**Hand-over after the visit: CNC machining centre for wood**

The buyer is an integrator who equips furniture plants. His first customer makes chairs and table panels, and wants to rout and bore both on one machine without clamping twice. The integrator supplies 400 V three-phase, 25 kW at most, air at 7 bar and a central extraction duct. He fences the sides and the rear himself. The front must stay open, because one operator loads by hand there all day.

What the machine has to do:
- Take panels up to 4.0 x 1.3 m, held without anything on their top face.
- Hold at least 12 sawn chair legs at one loading. A leg is 500 mm long and 44 mm wide.
- Clear work and fixtures standing 300 mm above the table.
- Carry 300 kg on the table.
- Change at least 10 tools by itself. The customer owns HSK-F63 holders; a tool weighs up to 6 kg and measures up to 100 mm across.
- Bore rows of holes at the furniture trade's 32 mm pitch.
- Travel lengthwise at 60 m/min or more between cuts.
- Repeat a shape within 0.2 mm.

Limits on site:
- 8 m along the wall, over the whole travel. Controls, fence, floor protection and extraction hose stand outside this figure.
- 7 t in all, for the hall floor.
- Dust and chips all day, two shifts.
- Guarding to ISO 19085-3.

We expect to sell 60 a year. Works cost should stay under EUR 95,000, so there is no money for large one-off tooling.

We are a steel fabrication and machining shop. Two limits count here: our mill cuts about one metre in a setting, and we have no foundry. Small castings can be bought in.

## Design

## What the chair plant asks of the machine

The long panel sets the travel, the open front sets the layout, and the legs set the fixtures. I choose a table of 4,500 x 1,500 mm with its top at 850. For the drives I estimate 1.7 t moving lengthwise (X), 0.5 t crosswise (Y) and 1.9 kN of slide and tool hanging on Z.

## Reaching the table from behind

| Choice | Alternative | Why it loses |
|---|---|---|
| Arm travels, table stands | Table travels | A 4 m table moving 4 m sweeps the whole 8 m before any overtravel |
| Arm held at the rear only | Portal with a leg each side | The front leg and its rail run where the operator loads |
| Rack on X | Ball screw | A 40 mm screw 5 m long whirls near 300 rpm; with 40 mm lead that is 12 m/min |
| Welded bed | Cast bed | Needs a 6 m pattern and a foundry, for 60 a year |
| Magazine on the arm | Magazine at the bed's end | 4 m each way costs 2 x 3 s at 80 m/min, before ramps |

## Keeping a one-sided arm stiff

The arm is a 300 x 500 x 10 tube. With the spindle fully forward, the head hangs 1,660 mm in front of the column. I = (300·500³ − 280·480³)/12 = 5.4·10⁸ mm⁴, so 4.9 kN bends the arm by FL³/3EI = 0.07 mm. The machine skims its own table plates, which cuts the steady part of this sag into the table.

The overhang also lifts the rear X rail. The head gives 4.9 kN x 1,605/600 = 13 kN upward, and arm and hood add an estimated 7 kN, shared by three roller blocks. Both size 35 rails therefore have three blocks, and the rails stand 600 apart.

The bed is two 200 x 400 x 10 tubes on five pairs of feet, at most 1,480 apart.

## Rails that our mill can finish

The X rails are 5,760 long, but we cut a metre per setting. Each rail lies on six seats of 956 mm with 4 mm gaps. Bed and arm are welded and stress-relieved at 600 °C, then the seats are milled in line. A 4 mm shoulder beside each rail locates it. The rack seats are still drawn in one piece, X's 4,900 long and Y's 2,200; they must be divided in the same way.

## Force for each axis

| Axis | Needed | Available | Speed |
|---|---|---|---|
| X | 1.7 t x 2 m/s² = 3.4 kN | 13 N m x 10 x 0.9 / 0.040 m = 2.9 kN rated, 4.3 peak | 80 m/min |
| Y | 0.5 t x 3 m/s² = 1.5 kN | 6.4 x 10 x 0.9 / 0.032 = 1.8 kN | 60 m/min |
| Z | 1.9 kN if the balance air fails | 6.4 x 0.9 x 2π / 0.010 = 3.6 kN | 30 m/min |
| C, turns angle heads | – | 0.64 x 40 x 2.5 x 0.8 = 51 N m | 30 rpm |
| Magazine | 72 kg at 0.25 m, 10 rad/s²: 45 N m | 2.4 x 50 x 0.85 = 102 N m | 1 turn/s |

X accelerates above its rated force, but only in short ramps. At peak its pinion loads the gearbox shaft with 4.3/cos 20° = 4.6 kN; the unit is chosen for 6.6 kN. Two air cylinders carry about 1.8 kN of the Z weight, so the 32 x 10 screw mainly accelerates and cuts. X, Y and Z motors have spring-applied brakes.

## One head for routing, boring and dust

A 12 kW, 18,000 rpm liquid-cooled spindle takes the HSK-F63 tools. In front of it hangs a bought drill block at 32 mm pitch, on a 200 mm air lift. Raised, its drills stand 120 above the router's tip. The dust hood has its own 150 mm lift; lowered, its steel ends 110 above the tip and its brush 15.

Twelve forks stand on a 500 mm circle behind the table. Neighbouring tools are 500 x sin 15° = 129 mm apart, which leaves 29 mm between two 100 mm cutters.

## Holding panels and legs

Six grooved laminate plates form two vacuum zones. A sealing cord round 450 x 1,000 mm gives 36 kN at 0.8 bar below atmosphere. Legs lie on three boards with five cast frames each, under 600 N air clamps. A 20 mm cutter taking 3 kW at 18,000 rpm pushes with 3,000/18.8 = 160 N. Friction on two faces at 0.3 gives 360 N. At the full 12 kW the push would be 640 N, so in leg programs the control holds this cutter at 18,000 rpm and the spindle to 3 kW.

## An open front that still stops the machine

Safety mats 1,500 deep cover the floor in front. The hood carries safety edges and side curtains of two-ply aramid cloth with offset slits, which work can push through. X runs at 80 m/min only with the mats free and the site's gate shut; otherwise it is held to 20 m/min. From there it brakes in 0.333²/(2 x 2.5) = 22 mm. The edges stand out 48, so 26 remain for the response of edges and controls, at 3.3 mm per 0.01 s, and for the part that doesn't yield. Whether that is enough must be worked out from the maker's data before release.

## Pieces and how we make them

| Pieces | Material | Process and what it asks |
|---|---|---|
| Bed beams, arm, column | S355 tube | Sawn square, welded |
| Rail seats | S355 bar | Milled after stress relief, in lengths under 1 m |
| Saddle, carriage, slide | S355 plate | Cut; 0.3 mm ground off each bearing face |
| Drive plates, nut and bearing blocks | S355 | Milled from block |
| X drive housing, disc hub | C45 | Turned |
| C ring and pinion | 42CrMo4 | Hobbed |
| Hood frame | S235 tube 40 x 40 x 3 | Sawn, welded |
| Hood skins, cladding | DC01, 2 mm | Laser, bent, powder coated |
| Door pane | Polycarbonate, 8 mm | Routed; clamped with room to grow |
| Table plates | Phenolic laminate, 40 mm | Routed |
| Fixture frames, 900 a year | A356 | Bought sand castings with 2° draft, then milled |
| Leg stops | Beech, acetal | Routed |
| Tool disc | 6061-T6 | Routed |

Guideways, racks, servos, spindle, drill block, vacuum pump and controls are bought, except the I/O board on the head.

## Leads that travel

Leads run from the cabinet to a trough behind the bed, through a chain to the arm, then by a second carrier to the head and over a loop to the slide. Water and air travel as a separate bundle past the electrical boxes. The dust hose hangs from three trolleys overhead.

## Building and reaching it again

The bed gets its feet, pump, rails and table first. The arm is lowered onto the X blocks, then the X drive drops in from above; play in its flange holes sets the rack mesh. Carriage, slide and spindle follow, then cladding and hood. The tool disc then goes in through the hood's back. Side panels unscrew to reach magazine, lubricator and X drive.

## Check against the brief

| Target | Verdict |
|---|---|
| Panel 4.0 x 1.3 m | Met with the leg boards taken off: table 4.5 x 1.5 m, spindle travel 4.58 m. A 20 mm router misses the last 10 mm of the table's right end |
| Held with a free top face | Vacuum; grip on real panels to be tested |
| 12 legs | Met: 15 |
| 300 mm height | Met, barely at the rear: the column's front gussets pass 309 over the table's rear edge. Curtains open to 400, router tip rises to 490 |
| 300 kg | Met: all on one bearer at mid-span gives 3,000 x 740/4 / 15,760 = 35 MPa, and S355 this thick yields at 345 |
| 10 tools, HSK-F63, 100 mm | Met: 12 |
| 6 kg tools | Drives sized for it; grip of the bought forks to be tested |
| 32 mm boring | Met: 11 vertical drills 32 apart, on the router's own slide, so the work stays clamped |
| 60 m/min | Not met yet: the drive gives 80, with mats free and gate shut, but the mats must first reach further |
| 0.2 mm | To be tested; the arm's twist, the give of column and rails and the racks' play must be worked out first |
| 8 m along the wall | Met: 6.84 m, or 6.92 with an end absorber compressed. The hood's door, fully open at the right end of travel, would reach 7.8 m |
| 7 t | Estimated 6.45 t, or 6.75 with 300 kg on the table; the mats still missing add about 0.2. To be weighed |
| 25 kW | Not met yet: nameplates add up to about 28 kW. Spindle, pump, cooler and the X, Y and Z drives can together ask for 12 + 4 + 1.5 + 8 = 25.5, before losses, so the control must cap spindle and axes; the draw is then to be tested |
| Air at 7 bar, central extraction | Air pressure met: cylinders and clamps are reckoned at 6 bar. The flow that the duct must draw through the 230 mm hose is still to be settled with the integrator |
| Dust, two shifts | Wipers, seals and filters fitted; life to be tested |
| ISO 19085-3 | Not met yet: the mats end too close to the hood. The rest is to be tested |
| EUR 95,000 | Not costed; bought units and our own hours must be priced before release. Welded bed, bought units and the site's own fence serve it |

Besides the open points above, two weak spots remain, and both must be put right before release. The model has neither change yet: it still shows the 1,360 J absorbers and the short mats, with the layout around them unchanged. At 80 m/min the arm carries ½ x 1,700 x 1.333² = 1,510 J, and an end absorber takes 1,360; the drive must brake off the rest. A failed drive may push instead, so each X absorber must be replaced by one for at least 1,510 + 4,300 x 0.05 = 1,725 J at the present 50 mm stroke. If its thread is larger, the holes in the bed's ends and the lock rings must grow with it. The mats reach 0.87 m beyond the hood's handle, which a person walks in 0.54 s, while X needs 0.53 s to stop. That is too short: by ISO 13855 the mats must reach at least 1.6 x 0.53 + 1.2 = 2.05 m beyond the handle, plus 1.6 m for each second that mats and controls take to respond, which costs at least 1.2 m more matted floor in front. The button post moves out ahead of them, and the site's side fences must come as far forward, on the right between mats and console, which then swings less. This floor has still to be laid out with the integrator. Absorbers and mats are both reckoned with the estimated 1.7 t, so the first arm must be weighed and its stop timed.

design.py (build123d, millimetres) builds the pieces and their assembly, and ends with product, the parts list, where each made piece names the folder of its shop programs. Its other words: bodies: what moves as one, the first standing still; joins: how the copies of a body hold; joints: a tree, each at 0 in the pose drawn; stops: copies that meet at the end of a range; couples: gears, screws, belts and cables; cables: drawn only; order: each copy with the way it comes from, and how far; show: about six seconds of the product at work; stands: false if it is held, hung or bolted down; mounted: what a wall, door or bench holds; beside: lies by the product; limbs: a latch, tab or flap that bends as part of its piece; carries: the load of its use; yearly: how many are made in a year; spec: the ratings, loads, sizes and flows of such a product; drives: what moves each axis; tools: tool points with their payload. Part 1 of 7:

FILE: design.py
"""Cantilever CNC machining centre for wood: a bed with a matrix table, a travelling arm in its hood, and a router head with tool changer."""
import functools
import math
from collections import namedtuple

from build123d import *


UP, DOWN, RIGHT, LEFT, REAR, FRONT = (0, 0, 1), (0, 0, -1), (1, 0, 0), (-1, 0, 0), (0, 1, 0), (0, -1, 0)
HERE = Location()
SITE = Rot(0, 0, -90)  # all sizes are in the machine's own axes, x along the bed; so the machine stands on its site
SHEET = 2  # covers and cladding
FOLD = 2  # inside radius on the brake
NOSE_R = 50  # the rolled edges of cladding and hood
TUBE, TUBE_WALL = 40, 3  # square tube of the frames
GRIND = 0.3  # ground off each seat
PRESS = 0.02  # interference of bearing seats and shrink fits
SEAT, HIGH_SEAT = 20 - GRIND, 30 - GRIND
# Bed and arm are stress-relieved at 600 C after welding. Then the rails' seats are milled in line from 25 bar, which leaves a datum shoulder beside each rail
RAIL_SEAT, SHOULDER = 21, 4
X_SEATS, Y_SEATS, SEAT_GAP = 6, 3, 4  # each seat is laid in lengths that the mill takes
DOWEL, DOWEL_L, DOWEL_OUT = 12, 35, 11

# ---- profile rails: width, height, waist, hole pitch, screw; block height, gap, width, body, flange, length, steel length, hole pitches, thread
Guide = namedtuple("Guide", "w h waist pitch screw sink top gap wide body flange long steel along across thread")
SIZE_35 = Guide(34, 29, 25, 80, 8, 12, 48, 7.5, 100, 68, 18, 138, 106, 62, 82, 10)
SIZE_30 = Guide(28, 26, 20.5, 80, 8, 12, 42, 6, 90, 58, 16, 120, 93, 52, 72, 10)
SIZE_25 = Guide(23, 22, 16.6, 60, 6, 9, 36, 5.5, 70, 47, 14, 84, 58, 45, 57, 8)

# ---- servos with planetary gearboxes: gearbox diameter and length, pilot, bolt circle, screw, shaft and its length, key; motor square and length
Servo = namedtuple("Servo", "d long pilot circle screw shaft reach key square motor")
X_SERVO = Servo(120, 130, 90, 108, 8, 32, 60, 10, 130, 300)
Y_SERVO = Servo(115, 130, 80, 100, 10, 25, 65, 8, 130, 230)
DISC_SERVO = Y_SERVO._replace(square=80, motor=140)
C_SERVO = Servo(60, 80, 40, 52, 5, 14, 48, 5, 60, 110)
DRIVE_PLATE, DRIVE_PLATE_T, DRIVE_BOLTS, DRIVE_SINK = 200, 20, 160, 9
PINION_TEETH, X_MODULE, Y_MODULE, RACK_W, RACK_DEEP, RACK_PITCH, RACK_HOLES = 32, 2.5, 2, 25, 28, 200, 17
PINION_FACE, PINION_TOP, PINION_HUB = 30, 21, 10  # the hub begins so far below the gearbox's face
PINION_END = PINION_TOP + PINION_HUB + PINION_FACE
CAM_L, CAM_W, CAM_H, CAM_Y, CAM_GAP, OVERTRAVEL = 80, 15, RACK_W + 8, -37.5, 2, 10  # limit cams behind the racks
X_PINION_R, Y_PINION_R = X_MODULE * PINION_TEETH / 2, Y_MODULE * PINION_TEETH / 2

# ---- shock absorbers at the ends of X and Y: thread, stroke, length before and behind their plate's face
Shock = namedtuple("Shock", "d stroke out back")
X_SHOCK, Y_SHOCK = Shock(45, 50, 80, 115), Shock(45, 25, 50, 85)
BUFFER_GAP, END_T = 25, 30  # they are met so far past the travel, and stand in plates so thick

X_RANGE, Y_RANGE, Z_RANGE = (-180, 4400), (-350, 1425), (-500, 0)
SPINDLE_X, SPINDLE_Y, NOSE_Z = -2170, 425, 1465

# ---- bed
BED_X = (-3415, 2470)
X_RAIL_YS, X_RAIL_Z, X_RAIL_X = (1680, 2280), 640, (-3300, 2460)
BEAM_W, BEAM_H, BEAM_WALL = 200, 400, 10
BED_TOP = X_RAIL_Z - RAIL_SEAT
BED_FOOT = BED_TOP - BEAM_H
BED_MID = sum(X_RAIL_YS) / 2
BED_Y = (X_RAIL_YS[0] - BEAM_W / 2, X_RAIL_YS[1] + BEAM_W / 2)
GAP_Y = (BED_Y[0] + BEAM_W, BED_Y[1] - BEAM_W)
PLATE = 12  # ribs, deck and gussets
DECK_TOP = BED_TOP - 2 * BEAM_WALL
X_RACK_Z, X_RACK_X = DECK_TOP + HIGH_SEAT, (-3260, 1640)
RIB_XS = (-3200, *(740 * k for k in range(-3, 4)))
FOOT_BAR_XS, FOOT_BAR_Y, FOOT_BAR_W, FOOT_BAR_T, FOOT_YS = (RIB_XS[0], *RIB_XS[1::2]), (SHEET + TUBE, 2720), 150, 25, (260, 2440)
FRONT_BEAM_X, FRONT_BEAM_Y = (-3600, 2400), (45, 145)
TROUGH_X, TROUGH_Y, TROUGH_W = (-3250, -270), 2610, 200
SHELF_Y, SHELF_T = (400, 1500), 10
PUMP_AT, COOLER_AT = (-2780, 650), (-2880, 1220)
VALVE_ATS, CLAMP_VALVE_ATS, AIR_AT = [(-2420, 1100), (-2420, 1320)], [(-2400, 700), (-2400, 800)], (-2400, 520)

# ---- table
TABLE_Z, TABLE_T, TABLE_W, TABLE_D, TABLE_Y = 850, 40, 750, 1500, 820
TABLE_XS = [TABLE_W * (k - 2.5) for k in range(6)]
GRID, GROOVE = 50, 6
BEARER_YS, BEARER_T = (-575, 25, 625), 40 - GRIND  # the machine's own spindle skims the plates true once they lie on them
RIB_TOP = TABLE_Z - TABLE_T - BEARER_T
PORT_AT, PORT_WELL = (GRID / 2, -3 * GRID), 30  # the vacuum port opens into a well where two grooves cross
CORD_FIELD, CORD_D = ((-6.5 * GRID, 2.5 * GRID), (-6 * GRID, 14 * GRID)), 8
PIN_D, PIN_DEEP, PIN_OUT, PIN_PLAY = 16, 22, 9, 0.05  # plug-in stop pins, which the curtains pass over: in each zone two behind a panel and one beside it
REAR_PINS, SIDE_PINS = [(s * 6 * GRID, 14.5 * GRID) for s in (-1, 1)], [(s * 7 * GRID, 6.5 * GRID) for s in (-1, 1)]
INSERT_PITCH, INSERT_YS = 150, (-575, 375)

# ---- fixtures
BOARD_XS, BOARD_W, BOARD_D, BOARD_T = (-975, 525, 1575), 680, 1010, 21
BOARD_Y = TABLE_Y + sum(INSERT_YS) / 2
FRAME_L, FRAME_W, FRAME_H, FRAME_PITCH, FRAME_WALL = 560, 100, 135, 200, 14
FRAME_YS = [FRAME_PITCH * k for k in range(-2, 3)]
FRAME_DRAFT, FRAME_STOCK, PILLAR_W = 2, 4, 84
CLAMP_X, CLAMP_H, STOP_X, STOP_W, STOP_T, STOP_SINK = -130, 70, 240, 70, 24, 9
STOP_HOLES = (10, 50)  # so far behind the stop's middle, and so far apart
LEG_W, LEG_TAIL, LEG_END = 44, 24, 225

# ---- cladding and fence
CLAD_Z, CLAD_FLANGE = (100, 830), 66
SEAMS, SEAM = (-3985, -2290, -1050, 1050, 2290, 2460), 4
LOCK_Z, SIDE_LOCKS, MIDDLE_LOCKS, LEFT_LOCKS = 655, 350, 520, (-3450, -2640)
SIDE_XS = (-(SEAMS[3] + SEAMS[4]) / 2, (SEAMS[3] + SEAMS[4]) / 2)
LOCK_XS = (*LEFT_LOCKS, -MIDDLE_LOCKS, MIDDLE_LOCKS, *(x + s * SIDE_LOCKS for x in SIDE_XS for s in (-1, 1)))
STIFFENER_IN, STIFFENER_ZS, STIFFENER_W, STIFFENER_T = 110, (270, 475, 650, 755), 30, 6  # so far from the seams
STIFFENER_XS = [x for a, b in zip(SEAMS[1:4], SEAMS[2:5]) for x in (a + STIFFENER_IN, b - STIFFENER_IN)]
RECESS_W, RECESS_Z, RECESS_D = 860, (265, 480), 40
GAUGE_X, GAUGE_Z, BLEED_X, COUPLER_X, COUPLER_Z, COUPLER_PITCH = 255, 325, 380, 230, 430, 45
POST, POST_Y, POST_H, FENCE_PITCH = 60, 85, 815, 1200
FENCE_XS = (SEAMS[0] - 5 - POST / 2 - FENCE_PITCH / 2, SEAMS[5] + POST / 2 + FENCE_PITCH / 2)
MESH_Z, MESH_PITCH, WIRE, POST_HOLES = (165, 810), 45, 4, (260, 500, 720)

# ---- arm
SADDLE_X, SADDLE_Y, SADDLE_T = (-3130, -2035), (1610, 2350), 30 - GRIND
SADDLE_Z = X_RAIL_Z + SIZE_35.top
SADDLE_TOP = SADDLE_Z + SADDLE_T
X_BLOCK_XS, X_DRIVE_X = (-2920, -2440, -2120), -2980
HOUSING_D, HOUSING_FLANGE, HOUSING_CIRCLE, HOUSING_TOP = 138, 186, 164, SADDLE_T + 15  # the X drive lifts out of the saddle in it
ARM_W, ARM_H, ARM_WALL, ARM_Y, ARM_Z = 300, 500, 10, (-400, 2260), (1280, 1780)
COLUMN_Y = (1735, 1735 + ARM_H)
GUSSET_YS, DISC_LEAD_X = (COLUMN_Y[0] + 55, COLUMN_Y[1] - 55), -2350
HEAD_PLATE_T, HEAD_PLATE_Y = 20, (1500, ARM_Y[1])
Y_RAIL_ZS, Y_RAIL_Y = (1355, 1705), (-400, 2240)
Y_RACK_Z, Y_RACK_Y = ARM_Z[1] + SEAT, (-160, 2040)
CHAIN_ARM_X, Y_CARRIER_D, Y_CARRIER_Z = -2500, 100, 1680

# ---- head: x and y from the spindle's axis
Z_RAIL_X, Z_RAIL_YS, Z_RAIL_Z = -160, (-120, 120), (1290, 2250)
RISER_W, RISER_H = 50, 80 - GRIND
CARRIAGE_T, CARRIAGE_Y, CARRIAGE_Z = 25 - 2 * GRIND, (-340, 290), (1290, 2440)
CARRIAGE_FACE = Z_RAIL_X - RISER_H
CARRIAGE_BACK = CARRIAGE_FACE - CARRIAGE_T
WING_Y, WING_Z = -660, (1850, 2100)
Y_RAIL_X = SPINDLE_X + CARRIAGE_BACK - SIZE_30.top
ARM_X = (Y_RAIL_X - RAIL_SEAT - ARM_W, Y_RAIL_X - RAIL_SEAT)
ARM_MID = sum(ARM_X) / 2
Y_BLOCK_YS, Y_DRIVE_X, Y_DRIVE_Z = (-295, 185), -430, Y_RACK_Z + 58
SLIDE_T, SLIDE_Z, SLIDE_HALF = 25 - 2 * GRIND, (1650, 2260), 165
SLIDE_WINGS, SLIDE_WING_Z, SLIDE_WING_TOPS = (-350, 280), 1740, (1920, 2090)  # at the foot of the stroke they pass over the parked tools
SLIDE_BACK = Z_RAIL_X + SIZE_25.top
SLIDE_FACE = SLIDE_BACK + SLIDE_T
Z_BLOCK_ZS = (1880, 2140)
SCREW_X, SCREW_D, LEAD, SCREW_Z, JOURNAL, DRIVE_END = -180, 32, 10, (1650, 2290), 25, 19  # ball screw 32 x 10
BEARING_OD, BEARING_W, BEARING_BLOCK = 52, 15, (110, 140, 40)  # 7205 and 6205
NIP = 0.1  # the thrust bearings stand so far out of their bore, and the cap clamps them
BEARING_BLOCK_ZS = (SCREW_Z[0] - 40, SCREW_Z[1] - 10 - NIP)
NUT_Z, NUT_D, NUT_CIRCLE, NUT_BLOCK = 2185, 50, 65, (96, 130, 58)
Z_BUFFER_Y, Z_BUFFER_D, Z_BUFFER_L = 55, 20, 30
Z_OVERRUN = 20  # room over the raised slide, so that its buffer can give
BELT_CENTRES, BELT_W, PULLEY_TEETH, BELT_PITCH, PULLEY_Z = 150, 25, 40, 5, 2356  # HTD 5M
PULLEY_R = PULLEY_TEETH * BELT_PITCH / math.tau - 0.57
Z_MOTOR_X, Z_MOTOR_Z, BELT_SET = SCREW_X + BELT_CENTRES, 2420, (-8, 2)  # the motor slides in to take the belt, and out to tension it
Z_MOTOR_PILOT, Z_MOTOR_CIRCLE = 110, 145  # servo flange 130 square
BELT_NOTCH, BELT_NOTCH_X = 90, SCREW_X + 50  # the motor plate is open over the screw's pulley, and the belt goes on and off there
BALANCE_X, BALANCE_YS, BALANCE_STROKE = -190, (-250, 250), 550  # ISO 15552, bore 50
BALANCE_L, BALANCE_WH, BALANCE_SPARE = 106 + BALANCE_STROKE, 37, 20  # barrel; rod's shoulder when drawn in; stroke left at the top
LUG_T, LUG_Z = 20, 1790
BALANCE_Z = LUG_Z + LUG_T + BALANCE_WH + BALANCE_SPARE
SPINDLE_W, SPINDLE_Z, NOSE_D = 150, (NOSE_Z + 200, NOSE_Z + 560), 100
SPINDLE_FEET = (NOSE_Z + 275, NOSE_Z + 495)
C_MODULE, C_TEETH, C_FACE, C_Z, C_OD = 2, 80, 18, (NOSE_Z + 35, NOSE_Z + 185), 145
C_BEARING_OD, C_BEARING_W = 125, 13  # 61820
C_DRIVE_Y, C_PLATE_T = C_MODULE * (C_TEETH + PINION_TEETH) / 2, 12
C_DRIVE_Z = C_Z[1] + 27
# guided air cylinders: depth, width, body length, yoke, guide rod, rods' pitch, stroke, screw, screws' pitch
Lift = namedtuple("Lift", "deep wide long yoke rod guides stroke screw holes")
DUST_LIFT, DRILL_LIFT = Lift(42, 93, 190, 10, 16, 64, 150, 5, 34), Lift(78, 162, 250, 16, 25, 124, 200, 8, 80)  # bores 25 and 63
DUST_LIFT_Y, DUST_LIFT_Z, DRILL_LIFT_Y, DRILL_Z = 230, 1910, -265, NOSE_Z + 245
DRILL_PLATE_T, DRILL_STROKE = 15, 60  # raised, the drills stand 120 over the router's tip; each has its own stroke
# lowered, the hood's steel ends 110 over the router's tip and its brush 15
DUST_Z, DUST_R, DUST_STUB_X, DUST_STUB_D, DUST_SKIRT, DUST_T, BRUSH_H = NOSE_Z + 155, 122, 200, 180, 20, 6, 95
BRACKET_X, BRACKET_Y, BRACKET_T = (-89, -53), 150, 10  # the hood hangs from its lift on it
STUB_L, CUFF_L = 45, 35  # hose spigots
COVER_HALF, COVER_NOSE, COVER_BEVEL, COVER_Z = 180, 140, 110, (1930, 2750)
DUCT_W, DUCT_Z, DUCT_D, ELBOW_R = 260, (1830, 2010), 200, 170
DUCT_X = COVER_NOSE + DUCT_W / 2
VALVE_COLUMN_Y, VALVE_COLUMN_TOP = (-440, -290), 2650
CABLE_DUCT_Y, CABLE_DUCT_TOP = (-580, -480), 2520
GUIDE_STRIP_Y = (-655, -625)
CHAIN_POST_X, CHAIN_POST_Y, CHAIN_POST_Z = (-540, -440), (-640, -490), (1880, 2420)
POST_MID, PEEP_HOLE_Z = (sum(CHAIN_POST_X) / 2, sum(CHAIN_POST_Y) / 2), 2290
TRUNK_HOLE, HOSE_HOLE_Z = 76, 2090  # all goes in by one hole, plugs too; water and air leave by a lower one
Y_STOPS = [SPINDLE_Y + travel + edge + way * (Y_SHOCK.out + BUFFER_GAP) for travel, edge, way in zip(Y_RANGE, CARRIAGE_Y, (-1, 1))]
HEAD_BOX_Z, CARRIER_Z = (2200, 2400), 2325
ARCH_X, ARCH_Z, LEADS_R, HOSES_R = -98, 2750, 114, 158  # the two loops to the slide
ARCH_BACK = -160  # their fixed legs stand back, so that the loops come down behind the Z motor
SLIDE_BOX = ((SLIDE_BACK, 36), (50, 140), (SLIDE_Z[1], SLIDE_Z[1] + 75))
MANIFOLD = ((SLIDE_FACE, SLIDE_FACE + 60), (144, 174), (2180, 2250))
IO_SIZE, IO_HOLES, IO_Z, IO_STAND = (120, 80), (110, 70), 2030, 10

# ---- tool changer
PLACES_ROUND, TOOL_CIRCLE, DISC_D, DISC_T, DISC_Z = 12, 500, 410, 15, 1162
DISC_Y = SPINDLE_Y + Y_RANGE[1] + TOOL_CIRCLE / 2
FORK_T, FORK_HOLES = 10, (-62, -84)
PARKED_Z = DISC_Z + DISC_T + 23
PEDESTAL, DISC_DRIVE_Z, HUB_CIRCLE = 200, 1090, 90
HUB_SEAT_D, HUB_SEAT_H = 35, 10  # the hub stands on the collar of the gearbox's shaft, which carries the tools and sets the forks' height
HUB_FOOT = DISC_DRIVE_Z + HUB_SEAT_H
SADDLE_RIB_YS = (GUSSET_YS[0], DISC_Y + PEDESTAL / 2 + 10)
HATCH_W, HATCH_Z, HATCH_D = 640, (1050, 1350), 112  # the disc goes in through the hood's back, and turns in a cover there

# ---- hood
HOOD_X, HOOD_Y, HOOD_Z = (-3190, -1590), (-630, 2320), (630, 1830)
HOOD_SEAM, CURTAIN_TOP, CURTAIN_Y, CURTAIN_ZS, STRIP = 20, 1250, (-560, 1700), (680, 860), 60
FLAP, FLAP_Y = 70, (CURTAIN_Y[0] + 12 * STRIP, CURTAIN_Y[0] + 36 * STRIP)
CLOTH, BAR_T, BAR_H = 1.5, 3, 30  # the curtain is folded over one bar and clamped by another
CURTAIN_T = BAR_T + 2 * CLOTH
HOOD_FOOT, LIP_TOP, APRON_END = 760, 680, -20
HOOD_SIDES = (HOOD_X[0] + SHEET / 2, HOOD_X[1] - SHEET / 2)
FRAME_XS = (HOOD_X[0] + SHEET + TUBE / 2, HOOD_X[1] - SHEET - TUBE / 2)
FRAME_Y = (HOOD_Y[0] + SHEET, HOOD_Y[1] - SHEET)
MID_RAIL_Z, FRAME_FOOT = 1290, LIP_TOP
CHANGER_Y, CHANGER_ZS = (CURTAIN_Y[1], HOOD_Y[1] - 70 - SEAM / 2), (820, 1190)
CHANGER_POST_YS = (CHANGER_Y[0] + TUBE / 2, CHANGER_Y[1] - TUBE / 2)
JAMB_W = 196
DOOR_X = (HOOD_X[0] + SHEET + JAMB_W + SEAM, HOOD_X[1] - SHEET - JAMB_W - SEAM)
WINDOW_X, WINDOW_Z, PANE_T, PANE_LAP = (-2830, -1890), (815, 1620), 8, 25
SEAL_T, PANE_PLAY, BOSS_D, CLAMP_T = 3, 2, 20, 3  # a ring clamps the pane on a foam seal, and leaves it room to grow
BOSS_H = PANE_T + 2 / 3 * SEAL_T
SWITCH_X, SWITCH_Y, SWITCH_H, TONGUE_X = (-2990, -2800), FRAME_Y[0] + 20, 42, -2825  # the door's lock
TONGUE_Z = FRAME_FOOT + TUBE + SWITCH_H / 2
HINGE_AT, HINGE_ZS, DOOR_SWING = (DOOR_X[1] + SEAM / 2, HOOD_Y[0] - 9), (860, 1500), 185
HANDLE_X, HANDLE_Z, HANDLE_L = -2865, 1255, 130
BUMPER_Y, LOW_BUMPER_Y, TOE_Z = (-520, 1150), (-270, APRON_END), FRAME_FOOT - TUBE / 2
STAY_L, STAY_HOLES = 500, (430, 475)
HOOD_BEAM_X, HOOD_BEAM_YS, HOOD_BEAM_H = ARM_MID - 80, (ARM_Y[0] + 25, ARM_Y[1] - 25), 50
REAR_SHELF_Z, REAR_SHELF_L = 1560, 380
PORT_XS, PORT_SIZE = (X_DRIVE_X + 40, HOOD_X[1] - 260), (200, 110, 30)
PORT_Z, EDGE_LEADS = 1620, ((-550, 1325), (-300, TOE_Z))  # where the leads pass the back and the sides

# ---- console and cabinet: x and y from the middle of the console's face, and of the cabinet
CONSOLE_AT, CONSOLE_TURN = (3965, -868), 22
CONSOLE_W, CONSOLE_Z, CONSOLE_SEAM, CONSOLE_D, CONSOLE_BOX_W = 500, (1160, 1790), 1715, 160, 450
BEZEL, DISPLAY, SCREEN_Z = (400, 340), (300, 226), 1510
BUTTON_ZS, BUTTON_X, KEY_XS, PANEL_HOLE = (1268, 1205), 90, (-190, -90, 90), 22.5
LEGEND_W, LEGEND_T, SLEEVE_Z, SLEEVE_D, SLEEVE_WALL = 30, 1.5, 1825, 105, 2.4
COLUMN_D, COLUMN_V, COLUMN_Z, COLLAR_ZS, COLLAR_T = 100, 225, (990, 1922), (1250, 1690), 12
SWIVEL_L, SWIVEL_H, SWIVEL_TURN, SWIVEL_SWING, SWIVEL_T = 394, 100, 41, 30, 8
TRAY_W, TRAY_V, TRAY_Z, TRAY_PLATE_T = 480, (-430, -60), 1020, 10
PHONE_Z, CONSOLE_PORT_Z, TRAY_PORT_Z, CONSOLE_PORT_D, SWIVEL_HATCH = 1490, 1450, TRAY_Z + 16, 30, 82
CABINET_AT, CABINET_W, CABINET_D, CABINET_Z, CABINET_T, ROOF_T = (4360, -130), 1200, 600, (100, 1890), 6, 10
MOUNT_Y = -CABINET_D / 2 + SHEET + TUBE + 3  # face of the mounting plate
MOUNT_W = 1000
CABINET_POST_XS, CABINET_POST_YS = ((-size / 2 + SHEET + TUBE / 2, size / 2 - SHEET - TUBE / 2) for size in (CABINET_W, CABINET_D))
# units in the cabinet: x, z, width, height, depth
AMPLIFIER, INVERTER, SUPPLY = (-170, 1450, 500, 380, 260), (280, 1450, 220, 400, 240), (-300, 950, 120, 130, 125)
SAFETY_RELAY, IO_UNIT, MAINS_UNIT = (-100, 950, 90, 110, 115), (18, 950, 110, 110, 100), (250, 900, 320, 260, 150)
UNITS = (AMPLIFIER, INVERTER, SUPPLY, SAFETY_RELAY, IO_UNIT, MAINS_UNIT)
ISOLATOR_AT = (CABINET_W / 2, -180, 960)  # on the end wall, outside the fence
ENTRY_AT, ENTRY_SIZE, ENTRY_T = (-280, 40), (420, 220, 20), 6
# the leads through the entry plate: each one's lane, and its diameter
ENTRIES = {-180: 8, -150: 24, -120: 12, -90: 20, -60: 10, -30: 6, 0: 12, 15: 9, 30: 10, 45: 6, 60: 6, 75: 6, 90: 5, 100: 5, 110: 5, 120: 6, 130: 6, 140: 9, 170: 9}
PENDANT_ENTRY, PENDANT_LEAD = (-400, 90), 14
GLAND_AT, VENT_ZS, FAN = (350, MOUNT_Y + 110), (350, 1700), 255  # air goes in low on the end wall and out high on the door
# the cabinet's door is a pan that laps over the walls and presses a foam gasket on the frame
GASKET_T, GASKET_W, DOOR_LAP, DOOR_DEEP, CABINET_SWING = 6, 20, 6, 22, 223
DOOR_FACE = CABINET_D / 2 + 2 / 3 * GASKET_T
LOCK_GRIP = DOOR_FACE - (CABINET_D / 2 - SHEET - TUBE)
CABINET_HINGE_AT, CABINET_HINGE_ZS = (CABINET_W / 2 + 15, DOOR_FACE - DOOR_DEEP - 6), (300, 950, 1600)
CABINET_LOCK_X, CABINET_LOCK_ZS = 70 - CABINET_W / 2, (500, 1500)

# ---- on the floor and overhead
MAT_XS, MAT_Y, MAT_T, MAT_RIB, TRIM_W = (-4590, -790, 790, 3400), (-1560, -60), 14, 30, 80
PEDAL_ATS = [(-640, -190), (2250, -190)]
STAND_AT, STAND_H = (2745, -1935), 845
HOSE_D, HOSE_RAIL_X, HOSE_RAIL_Y, HOSE_RAIL_Z = 230, (-4690, 3000), 2600, 2930
TROLLEY_XS, TROLLEY_RUNS, HOSE_HANG = (-3360, -2225, -1025), (120, 470, 1500), 225

# ---- frames that groups of pieces are drawn in
HEAD = Pos(SPINDLE_X, SPINDLE_Y, 0)
DISC = Pos(SPINDLE_X, DISC_Y, 0)
CONSOLE = Pos(*CONSOLE_AT, 0) * Rot(0, 0, CONSOLE_TURN)
CABINET = Pos(*CABINET_AT, 0)
SWIVEL = CONSOLE * Pos(0, COLUMN_V, COLUMN_Z[1]) * Rot(0, 0, SWIVEL_TURN)
PIVOT = SWIVEL * Pos(SWIVEL_L, 0, 0)
X_DRIVE = Pos(X_DRIVE_X, BED_MID, SADDLE_Z)
Y_DRIVE = HEAD * Pos(Y_DRIVE_X, 0, Y_DRIVE_Z)
C_DRIVE = HEAD * Pos(0, C_DRIVE_Y, C_DRIVE_Z)
C_OUTPUT = C_DRIVE * Rot(0, 0, 180 / PINION_TEETH)
DISC_DRIVE = DISC * Pos(0, 0, DISC_DRIVE_Z) * Rot(180, 0, 0)
BALL_SCREW = HEAD * Pos(SCREW_X, 0, 0)
Z_MOTOR = HEAD * Pos(Z_MOTOR_X, 0, Z_MOTOR_Z)
DUST_CYLINDER = HEAD * Pos(SLIDE_FACE, DUST_LIFT_Y, DUST_LIFT_Z)
DRILL_CYLINDER = HEAD * Pos(SLIDE_FACE, DRILL_LIFT_Y, DRILL_Z)
DRILL_BLOCK = DRILL_CYLINDER * Pos(0, 0, -DRILL_PLATE_T)
IO_BOARD = HEAD * Plane((CARRIAGE_BACK - IO_STAND, 0, IO_Z), FRONT, LEFT).location
X_RACK = Pos(X_DRIVE_X, BED_MID - X_PINION_R, X_RACK_Z)
Y_RACK = Pos(SPINDLE_X + Y_DRIVE_X + Y_PINION_R, SPINDLE_Y, Y_RACK_Z) * Rot(0, 0, 90)
X_RACK_ENDS, Y_RACK_ENDS = [x - X_DRIVE_X for x in X_RACK_X], [y - SPINDLE_Y for y in Y_RACK_Y]
X_RAILS = [Pos(sum(X_RAIL_X) / 2, y, X_RAIL_Z) for y in X_RAIL_YS]
Y_RAILS = [Plane((Y_RAIL_X, sum(Y_RAIL_Y) / 2, z), REAR, RIGHT).location for z in Y_RAIL_ZS]
Z_RAILS = [HEAD * Plane((Z_RAIL_X, y, sum(Z_RAIL_Z) / 2), UP, RIGHT).location for y in Z_RAIL_YS]
X_RAIL_L, Y_RAIL_L, Z_RAIL_L = (b - a for a, b in (X_RAIL_X, Y_RAIL_Y, Z_RAIL_Z))
TABLE_PLATES = [Pos(x, TABLE_Y, TABLE_Z) for x in TABLE_XS]
BOARDS = [Pos(x, BOARD_Y, TABLE_Z) for x in BOARD_XS]
FIXTURES = [board * Pos(0, y, BOARD_T) for board in BOARDS for y in FRAME_YS]
FENCES = [Pos(x, POST_Y, 0) for x in FENCE_XS]
POSTS = [fence * Pos(s * FENCE_PITCH / 2, 0, 0) for fence in FENCES for s in (-1, 1)]
FORKS = [DISC * Rot(0, 0, 360 / PLACES_ROUND * k - 90) * Pos(TOOL_CIRCLE / 2, 0, DISC_Z + DISC_T) for k in range(PLACES_ROUND)]
BIT_FORKS, CUTTER_FORKS, PARKED = FORKS[1::3] + FORKS[3::3], FORKS[2::3], Pos(0, 0, PARKED_Z - DISC_Z - DISC_T)  # the first fork's tool is in the spindle
STAYS = [Pos(ARM_MID - 110, HOOD_Y[0] + 26, ARM_Z[1]) * Rot(0, 0, 90), *(Pos(HOOD_X[0] + 8, y, ARM_Z[1]) for y in (1200, 2150))]
BALANCERS = [HEAD * Pos(BALANCE_X, y, BALANCE_Z) for y in BALANCE_YS]
PULLEYS = [BALL_SCREW * Pos(0, 0, PULLEY_Z), HEAD * Pos(Z_MOTOR_X, 0, PULLEY_Z)]
BEARING_BLOCKS = [BALL_SCREW * Pos(0, 0, z) for z in BEARING_BLOCK_ZS]
CURTAINS = [Pos(FRAME_XS[0] + (TUBE + CURTAIN_T) / 2, 0, 0), Pos(FRAME_XS[1] - (TUBE + CURTAIN_T) / 2, 0, 0)]
CABINET_HINGES = [CABINET * Pos(*CABINET_HINGE_AT, z) for z in CABINET_HINGE_ZS]
CABINET_LOCKS = [CABINET * Plane((CABINET_LOCK_X, DOOR_FACE, z), LEFT, REAR).location for z in CABINET_LOCK_ZS]
VENTS = [CABINET * Plane((CABINET_W / 2, 0, VENT_ZS[0]), REAR, RIGHT).location, CABINET * Plane((0, DOOR_FACE, VENT_ZS[1]), LEFT, REAR).location]
X_SHOCKS = [Plane((x, BED_MID, SADDLE_Z + SADDLE_T / 2), z_dir=way).location for x, way in zip(BED_X, (RIGHT, LEFT))]
Y_SHOCKS = [Plane((SPINDLE_X + CARRIAGE_FACE - CARRIAGE_T / 2, y, sum(Y_RAIL_ZS) / 2), z_dir=way).location for y, way in zip(Y_STOPS, (REAR, FRONT))]
BUTTONS = [CONSOLE * Pos(x, -LEGEND_T, z) for x, z in [(-BUTTON_X, BUTTON_ZS[0]), (0, BUTTON_ZS[0]), (BUTTON_X, BUTTON_ZS[0]), *((x, BUTTON_ZS[1]) for x in KEY_XS)]]
PENDANT = CONSOLE * Pos(-295, -150, TRAY_Z - SHEET)
STAND = Pos(*STAND_AT, 0)
HOOD_BEAMS = [Pos(HOOD_BEAM_X, y, ARM_Z[1]) for y in HOOD_BEAM_YS]
SENSOR_D = 18  # proximity switches M18 x 1, which see steel within 5
X_SENSOR, Y_SENSOR, Z_SENSOR = (-2860, BED_MID - X_PINION_R + CAM_Y), (Y_DRIVE_X + Y_PINION_R - CAM_Y, -82), (-30, NUT_Z - 30)
X_CAMS, Y_CAMS = ([rack * Pos(switch + end + way * (SENSOR_D / 2 + OVERTRAVEL + CAM_L / 2), CAM_Y, 0) for end, way in zip(travel, (-1, 1))]
                  for rack, switch, travel in ((X_RACK, X_SENSOR[0] - X_DRIVE_X, X_RANGE), (Y_RACK, Y_SENSOR[1], Y_RANGE)))
# earth bosses on the cabinet's floor and door, the bed, the saddle, the hood and the carriage
EARTH_BOSS, EARTHS = 16, [CABINET * Pos(150, -100, CABINET_Z[0] + CABINET_T), CABINET * Plane((450, DOOR_FACE - SHEET, 600), UP, FRONT).location,
    Pos(FOOT_BAR_XS[-1], TROUGH_Y, BED_FOOT),
                          Pos(-2640, SADDLE_Y[1] - 25, SADDLE_TOP), Pos(HOOD_X[1] - 70, HOOD_Y[1] + 320, REAR_SHELF_Z),
                          HEAD * Plane((CARRIAGE_BACK, -260, 2000), DOWN, LEFT).location]


def grid(xs, ys, zs):
    return [(x, y, z) for x in xs for y in ys for z in zs]


def pair(size, middle=0):
    return (middle - size / 2, middle + size / 2)


def row(pitch, count, middle=0):
    return [middle + pitch * (k - (count - 1) / 2) for k in range(count)]


def ring(d, count, z, start=45, middle=(0, 0)):
    return [(middle[0] + d / 2 * math.cos(a), middle[1] + d / 2 * math.sin(a), z) for k in range(count) for a in [math.radians(start + 360 / count * k)]]


def rail_holes(guide, length):
    return grid(row(guide.pitch, int(length // guide.pitch)), [0], [guide.h - guide.sink])


def rack_holes(ends):
    return grid(row(RACK_PITCH, round((ends[1] - ends[0]) / RACK_PITCH), sum(ends) / 2), [-RACK_HOLES], [RACK_W - 7])


def lift_holes(lift):
    return grid([lift.deep], pair(lift.holes), (lift.yoke + 40, lift.yoke + lift.long - 70))


def unit_holes(unit):
    x, z, _, high, _ = unit
    return grid([x], [MOUNT_Y + 3], pair(high + 24, z))


def window_edge(out):
    """The door's opening, grown by so much all round."""
    return (WINDOW_X[0] - out, WINDOW_X[1] + out), (WINDOW_Z[0] - out, WINDOW_Z[1] + out)


def window_bosses(y):
    xs, zs = window_edge(PANE_LAP + PANE_PLAY + BOSS_D / 2)
    return grid(row(380, 3, sum(xs) / 2), [y], zs) + grid(xs, [y], row(320, 3, sum(zs) / 2))


def entry_at(lane):
    return (ENTRY_AT[0] + lane, ENTRY_AT[1] + lane / 2)


# ---- dowels: their frame, where they leave the plate that they are pressed in, and their way
# Saddle, carriage and slide bear with them on the runner blocks' datum sides; bearing blocks, nut block and spindle slide onto theirs
DOWELS = {
    "X blocks": (HERE, grid(X_BLOCK_XS[::2], [X_RAIL_YS[0] + (SIZE_35.wide + DOWEL) / 2], [SADDLE_Z]), DOWN),
    "Y blocks": (HEAD, grid([CARRIAGE_BACK], Y_BLOCK_YS, [Y_RAIL_ZS[1] + (SIZE_30.wide + DOWEL) / 2]), LEFT),
    "bearing blocks": (HEAD, grid([CARRIAGE_FACE], pair(45), [z + BEARING_BLOCK[2] / 2 for z in BEARING_BLOCK_ZS]), RIGHT),
    "Z blocks": (HEAD, grid([SLIDE_BACK], [Z_RAIL_YS[0] + (SIZE_25.wide + DOWEL) / 2], Z_BLOCK_ZS), LEFT),
    "nut block": (HEAD, grid([SLIDE_BACK], pair(40), [NUT_Z + NUT_BLOCK[2] / 2]), LEFT),
    "spindle": (HEAD, grid([SLIDE_FACE], [0], SPINDLE_FEET), RIGHT),
}


# ---- screws: where their heads bear, the way of their shanks, thread, length, the frames they repeat in, and their standard
# All screws and nuts that turn or travel go in with medium thread locker
Screws = namedtuple("Screws", "points way size length frames kind", defaults=([HERE], "ISO4762"))
BUTTON, SUNK, GRUB, WASHED = "ISO7380", "ISO10642", "ISO4026", "socket screw with captive washer"
CURTAIN_YS = row(530, 5, sum(CURTAIN_Y) / 2)
COVER_SCREW_ZS = (2130, 2220, 2300, 2390)
SCREWS = {
    "X rail screw": Screws(rail_holes(SIZE_35, X_RAIL_L), DOWN, 8, 30, X_RAILS),
    "Y rail screw": Screws(rail_holes(SIZE_30, Y_RAIL_L), DOWN, 8, 30, Y_RAILS),
    "Z rail screw": Screws(rail_holes(SIZE_25, Z_RAIL_L), DOWN, 6, 25, Z_RAILS),
    "X rack screw": Screws(rack_holes(X_RACK_ENDS), DOWN, 6, 30, [X_RACK]),
    "Y rack screw": Screws(rack_holes(Y_RACK_ENDS), DOWN, 6, 30, [Y_RACK]),
    "X block screw": Screws([p for x in X_BLOCK_XS for y in X_RAIL_YS for p in grid(pair(SIZE_35.along, x), pair(SIZE_35.across, y), [SADDLE_TOP])], DOWN, 10,
        45),
    "Y block screw": Screws([p for y in Y_BLOCK_YS for z in Y_RAIL_ZS for p in grid([CARRIAGE_FACE], pair(SIZE_30.along, y), pair(SIZE_30.across, z))], LEFT,
        10, 40, [HEAD]),
    "Z block screw": Screws([p for y in Z_RAIL_YS for z in Z_BLOCK_ZS for p in grid([SLIDE_FACE], pair(SIZE_25.across, y), pair(SIZE_25.along, z))], LEFT, 8,
        35, [HEAD]),
    "Table screw": Screws(grid(pair(500), BEARER_YS, [-18]), DOWN, 10, 40, TABLE_PLATES, WASHED),
    "Board screw": Screws(grid(pair(4 * INSERT_PITCH), pair(INSERT_YS[1] - INSERT_YS[0]), [BOARD_T]), DOWN, 8, 40, BOARDS, WASHED),
    "Frame screw": Screws(grid(pair(240), [0], [-BOARD_T]), UP, 8, 35, FIXTURES, SUNK),
    "Clamp screw": Screws(grid([CLAMP_X], pair(68), [FRAME_H + CLAMP_H]), DOWN, 6, 80, FIXTURES),
    "Stop screw": Screws(grid([STOP_X + STOP_HOLES[0]], pair(STOP_HOLES[1]), [FRAME_H + STOP_T - STOP_SINK]), DOWN, 6, 30, FIXTURES, WASHED),
    "Cladding screw": Screws(grid(LOCK_XS, [0], [LOCK_Z]), REAR, 10, 20, kind=BUTTON),
    "Stiffener screw": Screws(grid(STIFFENER_XS, [0], STIFFENER_ZS), REAR, 6, 12, kind=BUTTON),
    "End cover screw": Screws(grid([SEAMS[5] - SHEET], [POST_Y], POST_HOLES[:2]), RIGHT, 8, 16, kind=BUTTON),
    "Coupler screw": Screws([(s * COUPLER_X + x, RECESS_D, COUPLER_Z) for s in (-1, 1) for x in pair(6 * COUPLER_PITCH)], REAR, 5, 12, kind=BUTTON),
    "Left mesh screw": Screws(grid([POST / 2 + TUBE_WALL - FENCE_PITCH / 2], [0], POST_HOLES), LEFT, 8, 16, FENCES),
    "Right mesh screw": Screws(grid([FENCE_PITCH / 2 - POST / 2 - TUBE_WALL], [0], POST_HOLES), RIGHT, 8, 16, FENCES),
    "Trough screw": Screws(grid(FOOT_BAR_XS[:3], [TROUGH_Y + 70], [BED_FOOT + 3]), DOWN, 8, 16, kind=BUTTON),
    "Pump screw": Screws(grid(pair(400, PUMP_AT[0]), pair(440, PUMP_AT[1]), [BED_FOOT + SHELF_T + 10]), DOWN, 8, 20),
    "Cooler screw": Screws(grid(pair(360, COOLER_AT[0]), pair(460, COOLER_AT[1]), [BED_FOOT + SHELF_T + 10]), DOWN, 8, 20),
    "Valve screw": Screws([(x + u, y, BED_FOOT + SHELF_T + 10) for x, y in (*VALVE_ATS, *CLAMP_VALVE_ATS, AIR_AT) for u in pair(110)], DOWN, 8, 20),
    "X cam screw": Screws(grid(pair(CAM_L / 2), [0], [CAM_H]), DOWN, 5, 40, X_CAMS, SUNK),
    "Y cam screw": Screws(grid(pair(CAM_L / 2), [0], [CAM_H]), DOWN, 5, 40, Y_CAMS, SUNK),
    "X housing screw": Screws(ring(HOUSING_CIRCLE, 4, HOUSING_TOP, 0), DOWN, 10, 30, [X_DRIVE]),
    "X gearbox screw": Screws(ring(X_SERVO.circle, 4, DRIVE_SINK - DRIVE_PLATE_T), UP, X_SERVO.screw, 25, [X_DRIVE]),
    "Y gearbox screw": Screws(ring(Y_SERVO.circle, 4, DRIVE_SINK - DRIVE_PLATE_T), UP, 10, 25, [Y_DRIVE]),
    "Disc gearbox screw": Screws(ring(DISC_SERVO.circle, 4, DRIVE_SINK - DRIVE_PLATE_T), UP, 10, 25, [DISC_DRIVE]),
    "C gearbox screw": Screws(ring(C_SERVO.circle, 4, -C_PLATE_T), UP, 5, 20, [C_DRIVE]),
    "X pinion screw": Screws([(0, 0, -PINION_END)], UP, 12, 30, [X_DRIVE], WASHED),
    "Y pinion screw": Screws([(Y_SERVO.shaft / 2 + 9, 0, -PINION_TOP - PINION_HUB / 2)], LEFT, 6, 6, [Y_DRIVE], GRUB),
    "C pinion screw": Screws([(C_SERVO.shaft / 2 + 10, 0, -21)], LEFT, 5, 8, [C_OUTPUT], GRUB),
    "Hub screw": Screws([(DISC_SERVO.shaft / 2 + 13, 0, DISC_DRIVE_Z + 36)], LEFT, 6, 10, [DISC], GRUB),
    "Screw pulley screw": Screws([(DRIVE_END / 2 + 10.5, 0, 6)], LEFT, 6, 8, PULLEYS[:1], GRUB),
    "Motor pulley screw": Screws([(DRIVE_END / 2 + 10.5, 0, 6)], LEFT, 6, 8, PULLEYS[1:], GRUB),
    "Disc plate screw": Screws(grid(pair(DRIVE_BOLTS), pair(DRIVE_BOLTS), [-DRIVE_PLATE_T]), UP, 12, 35, [DISC_DRIVE]),
    "Disc screw": Screws(ring(HUB_CIRCLE, 6, DISC_Z + DISC_T, 30), DOWN, 8, 25, [DISC]),
    "Fork screw": Screws(grid(FORK_HOLES, [0], [FORK_T]), DOWN, 6, 20, FORKS, WASHED),
    "Y plate screw": Screws(grid([CARRIAGE_FACE], (-70, -45, 45, 70), [Y_DRIVE_Z - DRIVE_PLATE_T / 2]), LEFT, 10, 40, [HEAD]),
    "Bearing block screw": Screws(grid([CARRIAGE_BACK - SCREW_X], row(45, 3), [BEARING_BLOCK[2] / 2]), RIGHT, 10, 40, BEARING_BLOCKS),
    "Bearing cap screw": Screws(ring(70, 4, BEARING_BLOCK[2] + NIP + 8), DOWN, 6, 20, BEARING_BLOCKS[1:]),
    "Ball nut screw": Screws([p for p in ring(NUT_CIRCLE, 8, NUT_Z - 12) if abs(p[1]) > 1], UP, 8, 25, [BALL_SCREW]),
    "Nut block screw": Screws(grid([SLIDE_FACE - SCREW_X], pair(90), pair(30, NUT_Z + NUT_BLOCK[2] / 2)), LEFT, 10, 40, [BALL_SCREW]),
    "Motor plate screw": Screws(grid([CARRIAGE_BACK], (-78, -58, 58, 78), [Z_MOTOR_Z - DRIVE_PLATE_T / 2]), RIGHT, 8, 40, [HEAD]),
    "Z motor screw": Screws(ring(Z_MOTOR_CIRCLE, 4, 12), DOWN, 8, 40, [Z_MOTOR]),
    "Balance screw": Screws(grid(pair(46.5), pair(46.5), [-LUG_T]), UP, 8, 35, BALANCERS),
    "Spindle screw": Screws(grid([-SPINDLE_W / 2], pair(190), [z for foot in SPINDLE_FEET for z in pair(50, foot)]), LEFT, 10, 40, [HEAD]),
    "C plate screw": Screws(grid([SLIDE_BACK], pair(40, C_DRIVE_Y), [C_DRIVE_Z - C_PLATE_T / 2]), RIGHT, 6, 35, [HEAD]),
    "Dust lift screw": Screws(lift_holes(DUST_LIFT), LEFT, DUST_LIFT.screw, 55, [DUST_CYLINDER]),
    "Drill lift screw": Screws(lift_holes(DRILL_LIFT), LEFT, DRILL_LIFT.screw, 100, [DRILL_CYLINDER]),
    "Dust lid screw": Screws(grid([DUST_LIFT.deep / 2], pair(30), [-BRACKET_T]), UP, 6, 20, [DUST_CYLINDER]),
    "Brush screw": Screws([(x, -DUST_R, DUST_Z - DUST_SKIRT + 10) for x in (30, 170)], REAR, 4, 10, [HEAD], BUTTON),
    "Rear brush screw": Screws([(x, DUST_R, DUST_Z - DUST_SKIRT + 10) for x in (30, 170)], FRONT, 4, 10, [HEAD], BUTTON),
    "Drill plate screw": Screws(grid(pair(34, DRILL_LIFT.deep / 2), pair(64), [-DRILL_PLATE_T]), UP, 8, 30, [DRILL_CYLINDER]),
    "Drill block screw": Screws(grid(pair(42, DRILL_LIFT.deep / 2), pair(190), [0]), DOWN, 8, 30, [DRILL_CYLINDER]),
    "Front cover screw": Screws(grid([CARRIAGE_FACE - CARRIAGE_T / 2], [-COVER_HALF], COVER_SCREW_ZS), REAR, 6, 12, [HEAD], BUTTON),
    "Rear cover screw": Screws(grid([CARRIAGE_FACE - CARRIAGE_T / 2], [COVER_HALF], COVER_SCREW_ZS), FRONT, 6, 12, [HEAD], BUTTON),
    "Elbow screw": Screws(ring(DUCT_D + 26, 18, 3, 80)[:11:5], DOWN, 5, 10, [HEAD * Pos(DUCT_X, 0, DUCT_Z[1])], BUTTON),
    "Valve column screw": Screws(grid([CARRIAGE_BACK], [sum(VALVE_COLUMN_Y) / 2], (1900, 2060)), RIGHT, 8, 40, [HEAD]),
    "Cable duct screw": Screws(grid([CARRIAGE_BACK], [sum(CABLE_DUCT_Y) / 2], (2020, 2070)), RIGHT, 8, 40, [HEAD]),
    "Guide strip screw": Screws(grid([CARRIAGE_FACE + 10], [sum(GUIDE_STRIP_Y) / 2], (2020, 2070)), LEFT, 8, 25, [HEAD]),
    "Valve island screw": Screws(grid([CARRIAGE_BACK - 50], pair(130), [2215]), RIGHT, 6, 60, [HEAD]),
    "Board spacer screw": Screws(grid(pair(IO_HOLES[0]), pair(IO_HOLES[1]), [1.6]), DOWN, 3, 6, [IO_BOARD]),
    "Board cover screw": Screws(grid([CARRIAGE_BACK - SHEET], pair(190), [IO_Z]), RIGHT, 5, 10, [HEAD], BUTTON),
    "Head box screw": Screws(grid([sum(CHAIN_POST_X) / 2], [CHAIN_POST_Y[1] + 4], (HEAD_BOX_Z[0] - 40, HEAD_BOX_Z[0] - 15)), FRONT, 6, 16, [HEAD]),
    "Slide box screw": Screws(grid([SLIDE_FACE + 4], pair(50, 100), [SLIDE_Z[1] - 40]), LEFT, 6, 16, [HEAD]),
    "Lubricator screw": Screws(grid([ARM_X[0] - 8], pair(110, 1980), [1130]), RIGHT, 8, 20),
    "Stay screw": Screws(grid(STAY_HOLES, [0], [TUBE]), DOWN, 10, 50, STAYS),
    "Hood beam screw": Screws(grid((25, 185), [0], [HOOD_BEAM_H]), DOWN, 10, 60, HOOD_BEAMS),
    "Left curtain screw": Screws(grid([CURTAIN_T / 2 + BAR_T], CURTAIN_YS, [MID_RAIL_Z]), LEFT, 6, 25, CURTAINS[:1], BUTTON),
    "Right curtain screw": Screws(grid([-CURTAIN_T / 2 - BAR_T], CURTAIN_YS, [MID_RAIL_Z]), RIGHT, 6, 25, CURTAINS[1:], BUTTON),
    "Left bumper screw": Screws(grid([HOOD_X[0] - 6], row(700, 3, sum(BUMPER_Y) / 2), [MID_RAIL_Z]), RIGHT, 6, 20),
    "Right bumper screw": Screws(grid([HOOD_X[1] + 6], row(700, 3, sum(BUMPER_Y) / 2), [MID_RAIL_Z]), LEFT, 6, 20),
    "Left toe screw": Screws(grid([HOOD_X[0] - 6], pair(160, sum(LOW_BUMPER_Y) / 2), [TOE_Z]), RIGHT, 5, 16),
    "Right toe screw": Screws(grid([HOOD_X[1] + 6], pair(160, sum(LOW_BUMPER_Y) / 2), [TOE_Z]), LEFT, 5, 16),
    "Handle screw": Screws(grid([HANDLE_X], [HOOD_Y[0] + SHEET], pair(HANDLE_L, HANDLE_Z)), FRONT, 6, 12, kind=BUTTON),
    "Left changer screw": Screws(grid([HOOD_X[0]], CHANGER_POST_YS, CHANGER_ZS), RIGHT, 6, 12, kind=BUTTON),
    "Right changer screw": Screws(grid([HOOD_X[1]], CHANGER_POST_YS, CHANGER_ZS), LEFT, 6, 12, kind=BUTTON),
    "Magazine cover screw": Screws(grid(pair(HATCH_W - 100, SPINDLE_X), [HOOD_Y[1] + SHEET], (HATCH_Z[0] - 28, HATCH_Z[1] + 28)), FRONT, 6, 12, kind=BUTTON),
    "Window screw": Screws(window_bosses(FRAME_Y[0] + BOSS_H + CLAMP_T), FRONT, 6, 12, kind=BUTTON),
    "Actuator screw": Screws(grid(pair(36, TONGUE_X), [FRAME_Y[0] + BOSS_H + CLAMP_T], [TONGUE_Z]), FRONT, 6, 12, kind=BUTTON),
    "Door switch screw": Screws(grid(pair(100, SWITCH_X[0] + 70), [SWITCH_Y + 8], [FRAME_FOOT + TUBE + SWITCH_H]), DOWN, 5, 50),
    "Terminal box screw": Screws(grid([HOOD_X[1] - 70], pair(140, HOOD_Y[1] + 120), [REAR_SHELF_Z - 3]), UP, 6, 12),
    "Screen screw": Screws(grid(pair(380), [SHEET], pair(300, SCREEN_Z)), FRONT, 4, 8, [CONSOLE]),
    "Console front screw": Screws(grid(pair(360), [30], [CONSOLE_Z[0]]), UP, 5, 10, [CONSOLE], BUTTON),
    "Console cap screw": Screws(grid(pair(360), [70], [CONSOLE_Z[1]]), DOWN, 5, 10, [CONSOLE], BUTTON),
    "Collar screw": Screws(grid(pair(100), [CONSOLE_D - SHEET], [z + COLLAR_T / 2 for z in COLLAR_ZS]), REAR, 6, 12, [CONSOLE]),
    "Phone screw": Screws(grid([CONSOLE_BOX_W / 2 - SHEET], [70], pair(100, PHONE_Z)), RIGHT, 4, 10, [CONSOLE]),
    "Swivel screw": Screws(ring(76, 4, CABINET_Z[1] - ROOF_T - COLUMN_Z[1]), UP, 8, 20, [PIVOT]),
    "Swivel head screw": Screws(ring(66, 4, SWIVEL_T, middle=(SWIVEL_L, 0)), DOWN, 8, 20, [SWIVEL]),
    "Mounting plate screw": Screws(grid(pair(MOUNT_W - 100), [MOUNT_Y], (400, 1700)), FRONT, 6, 16, [CABINET]),
    "Entry screw": Screws(grid(row(ENTRY_SIZE[0] / 2 - 20, 3, ENTRY_AT[0]), pair(ENTRY_SIZE[1] + 24, ENTRY_AT[1]), [CABINET_Z[0] + CABINET_T + ENTRY_T]), DOWN, 6,
        12, [CABINET], BUTTON),
    "Unit screw": Screws([p for unit in UNITS for p in unit_holes(unit)], FRONT, 6, 16, [CABINET]),
    "Earth screw": Screws([(0, 0, EARTH_BOSS + 3)], DOWN, 8, 16, EARTHS),
    "Fan screw": Screws(grid(pair(FAN - 30), pair(FAN - 30), [0]), DOWN, 4, 10, VENTS, BUTTON),
    "Station screw": Screws(grid([0], pair(150), [STAND_H]), UP, 5, 16, [STAND]),
}
CLEAR = {3: 3.4, 4: 4.5, 5: 5.5, 6: 6.6, 8: 9, 10: 11, 12: 13.5}
PITCH = {3: 0.5, 4: 0.7, 5: 0.8, 6: 1, 8: 1.25, 10: 1.5, 12: 1.75, 16: 2, 18: 1, 20: 2.5, 24: 3}
TAP_DRILL = {3: 2.5, 4: 3.3, 5: 4.2, 6: 5, 8: 6.8, 10: 8.5, 12: 10.2}
WASHERS = {6: (18, 1.6), 8: (24, 2), 10: (20, 2), 12: (45, 5)}  # captive, on screws that bear on wood or plastics, or end a shaft
RIVET_NUTS = {5: (7, 9), 6: (9, 11), 8: (11, 13)}  # hole and length as set; in walls too thin to tap


# ================================================================ features
def facing(point, way):
    """The place at a point whose z runs that way."""
    return Plane(point, z_dir=way).location


def block(x, y, z, mode=Mode.ADD):
    with Locations((sum(x) / 2, sum(y) / 2, sum(z) / 2)):
        Box(abs(x[1] - x[0]), abs(y[1] - y[0]), abs(z[1] - z[0]), mode=mode)


def rods(points, way, d, length, start=0, mode=Mode.ADD):
    with Locations(*[facing(Vector(p) + Vector(way) * start, way) for p in points]):
        Cylinder(d / 2, length, align=(Align.CENTER, Align.CENTER, Align.MIN), mode=mode)


def rod(d, z, at=(0, 0), mode=Mode.ADD):
    rods([(*at, z[0])], UP, d, z[1] - z[0], mode=mode)


def drill(points, way, d, depth, start=0):
    rods(points, way, d, depth, start, Mode.SUBTRACT)

def spots(name, seen_from=None):
    """A set of screws in its own frame, or in another one: their points and their way."""
    screws = SCREWS[name]
    if seen_from is None:
        return screws.points, screws.way
    places = [seen_from.inverse() * place for place in seats(name)]
    return [p.position for p in places], -Plane(places[0]).z_dir


def clearance(name, depth, start=0, seen_from=None, sink=0):
    """Clearance holes for a set of screws; sink: counterbores so deep above the heads' seats."""
    screws = SCREWS[name]
    points, way = spots(name, seen_from)
    drill(points, way, CLEAR[screws.size], depth + 1, start - 1)
    if sink:
        drill(points, way, WASHERS[screws.size][0] + 2 if screws.kind == WASHED else {5: 10, 6: 11, 8: 15, 10: 18}[screws.size], sink, -sink)
    if screws.kind == SUNK:
        with Locations(*[facing(p, way) for p in points]):
            Cone(1.12 * screws.size, 0, 1.12 * screws.size, align=(Align.CENTER, Align.CENTER, Align.MIN), mode=Mode.SUBTRACT)


def tap(points, way, size, depth, start=0):
    """Blind tapped holes: the thread, and the tap drill four pitches deeper."""
    drill(points, way, size, depth, start)
    drill(points, way, TAP_DRILL[size], depth + 4 * PITCH[size], start)


def threads(name, start, through=0, seen_from=None):
    """Tapped holes for a set of screws, from so far under their heads: through so much, or blind."""
    screws = SCREWS[name]
    points, way = spots(name, seen_from)
    if through:
        drill(points, way, screws.size, through + 1, start - 0.5)
    else:
        tap(points, way, screws.size, screws.length - start + 2 * PITCH[screws.size], start)


def rivet_holes(points, way, size, wall):
    """Countersunk holes for blind rivet nuts."""
    hole = RIVET_NUTS[size][0]
    drill(points, way, hole, wall)
    with Locations(*[facing(p, way) for p in points]):
        Cone(hole / 2 + 1, hole / 2, 1, align=(Align.CENTER, Align.CENTER, Align.MIN), mode=Mode.SUBTRACT)


def rivets(name, start, wall):
    """The same for a set of screws, from so far under their heads."""
    screws = SCREWS[name]
    rivet_holes([Vector(p) + Vector(screws.way) * start for p in screws.points], screws.way, screws.size, wall)


def seats(name):
    screws = SCREWS[name]
    return [frame * facing(p, -Vector(screws.way)) for frame in screws.frames for p in screws.points]


def behind(name, depth):
    """The places of nuts, so far under the heads of a set of screws."""
    return [seat * facing((0, 0, -depth), DOWN) for seat in seats(name)]


def under(name, depth):
    """The places of rivet nuts, whose heads lie so far under those of a set of screws."""
    return [seat * Pos(0, 0, -depth) for seat in seats(name)]


def dowel_seats(through, *names):
    """Reamed holes through the plate that these dowels are pressed in."""
    for _, points, way in map(DOWELS.get, names):
        drill(points, way, DOWEL, through, -through)


def dowel_holes(name, seen_from):
    """Reamed holes in the piece that slides onto them."""
    frame, points, way = DOWELS[name]
    drill([(seen_from.inverse() * frame * Pos(*p)).position for p in points], way, DOWEL, DOWEL_OUT + 3)


def dowels(*names):
    return [frame * facing(p, way) * Pos(0, 0, DOWEL_OUT - DOWEL_L) for frame, points, way in map(DOWELS.get, names) for p in points]


def across(axis, at):
    """The sketch plane square to an axis: its x and y are the other two axes in their order."""
    return Plane.YZ.offset(at) if axis == "x" else Plane.XZ.offset(-at) if axis == "y" else Plane.XY.offset(at)


def sweep_along(face, axis, ends, mode=Mode.ADD):
    extrude(across(axis, ends[0]) * face, ends[1] - ends[0], dir={"x": RIGHT, "y": REAR, "z": UP}[axis], mode=mode)
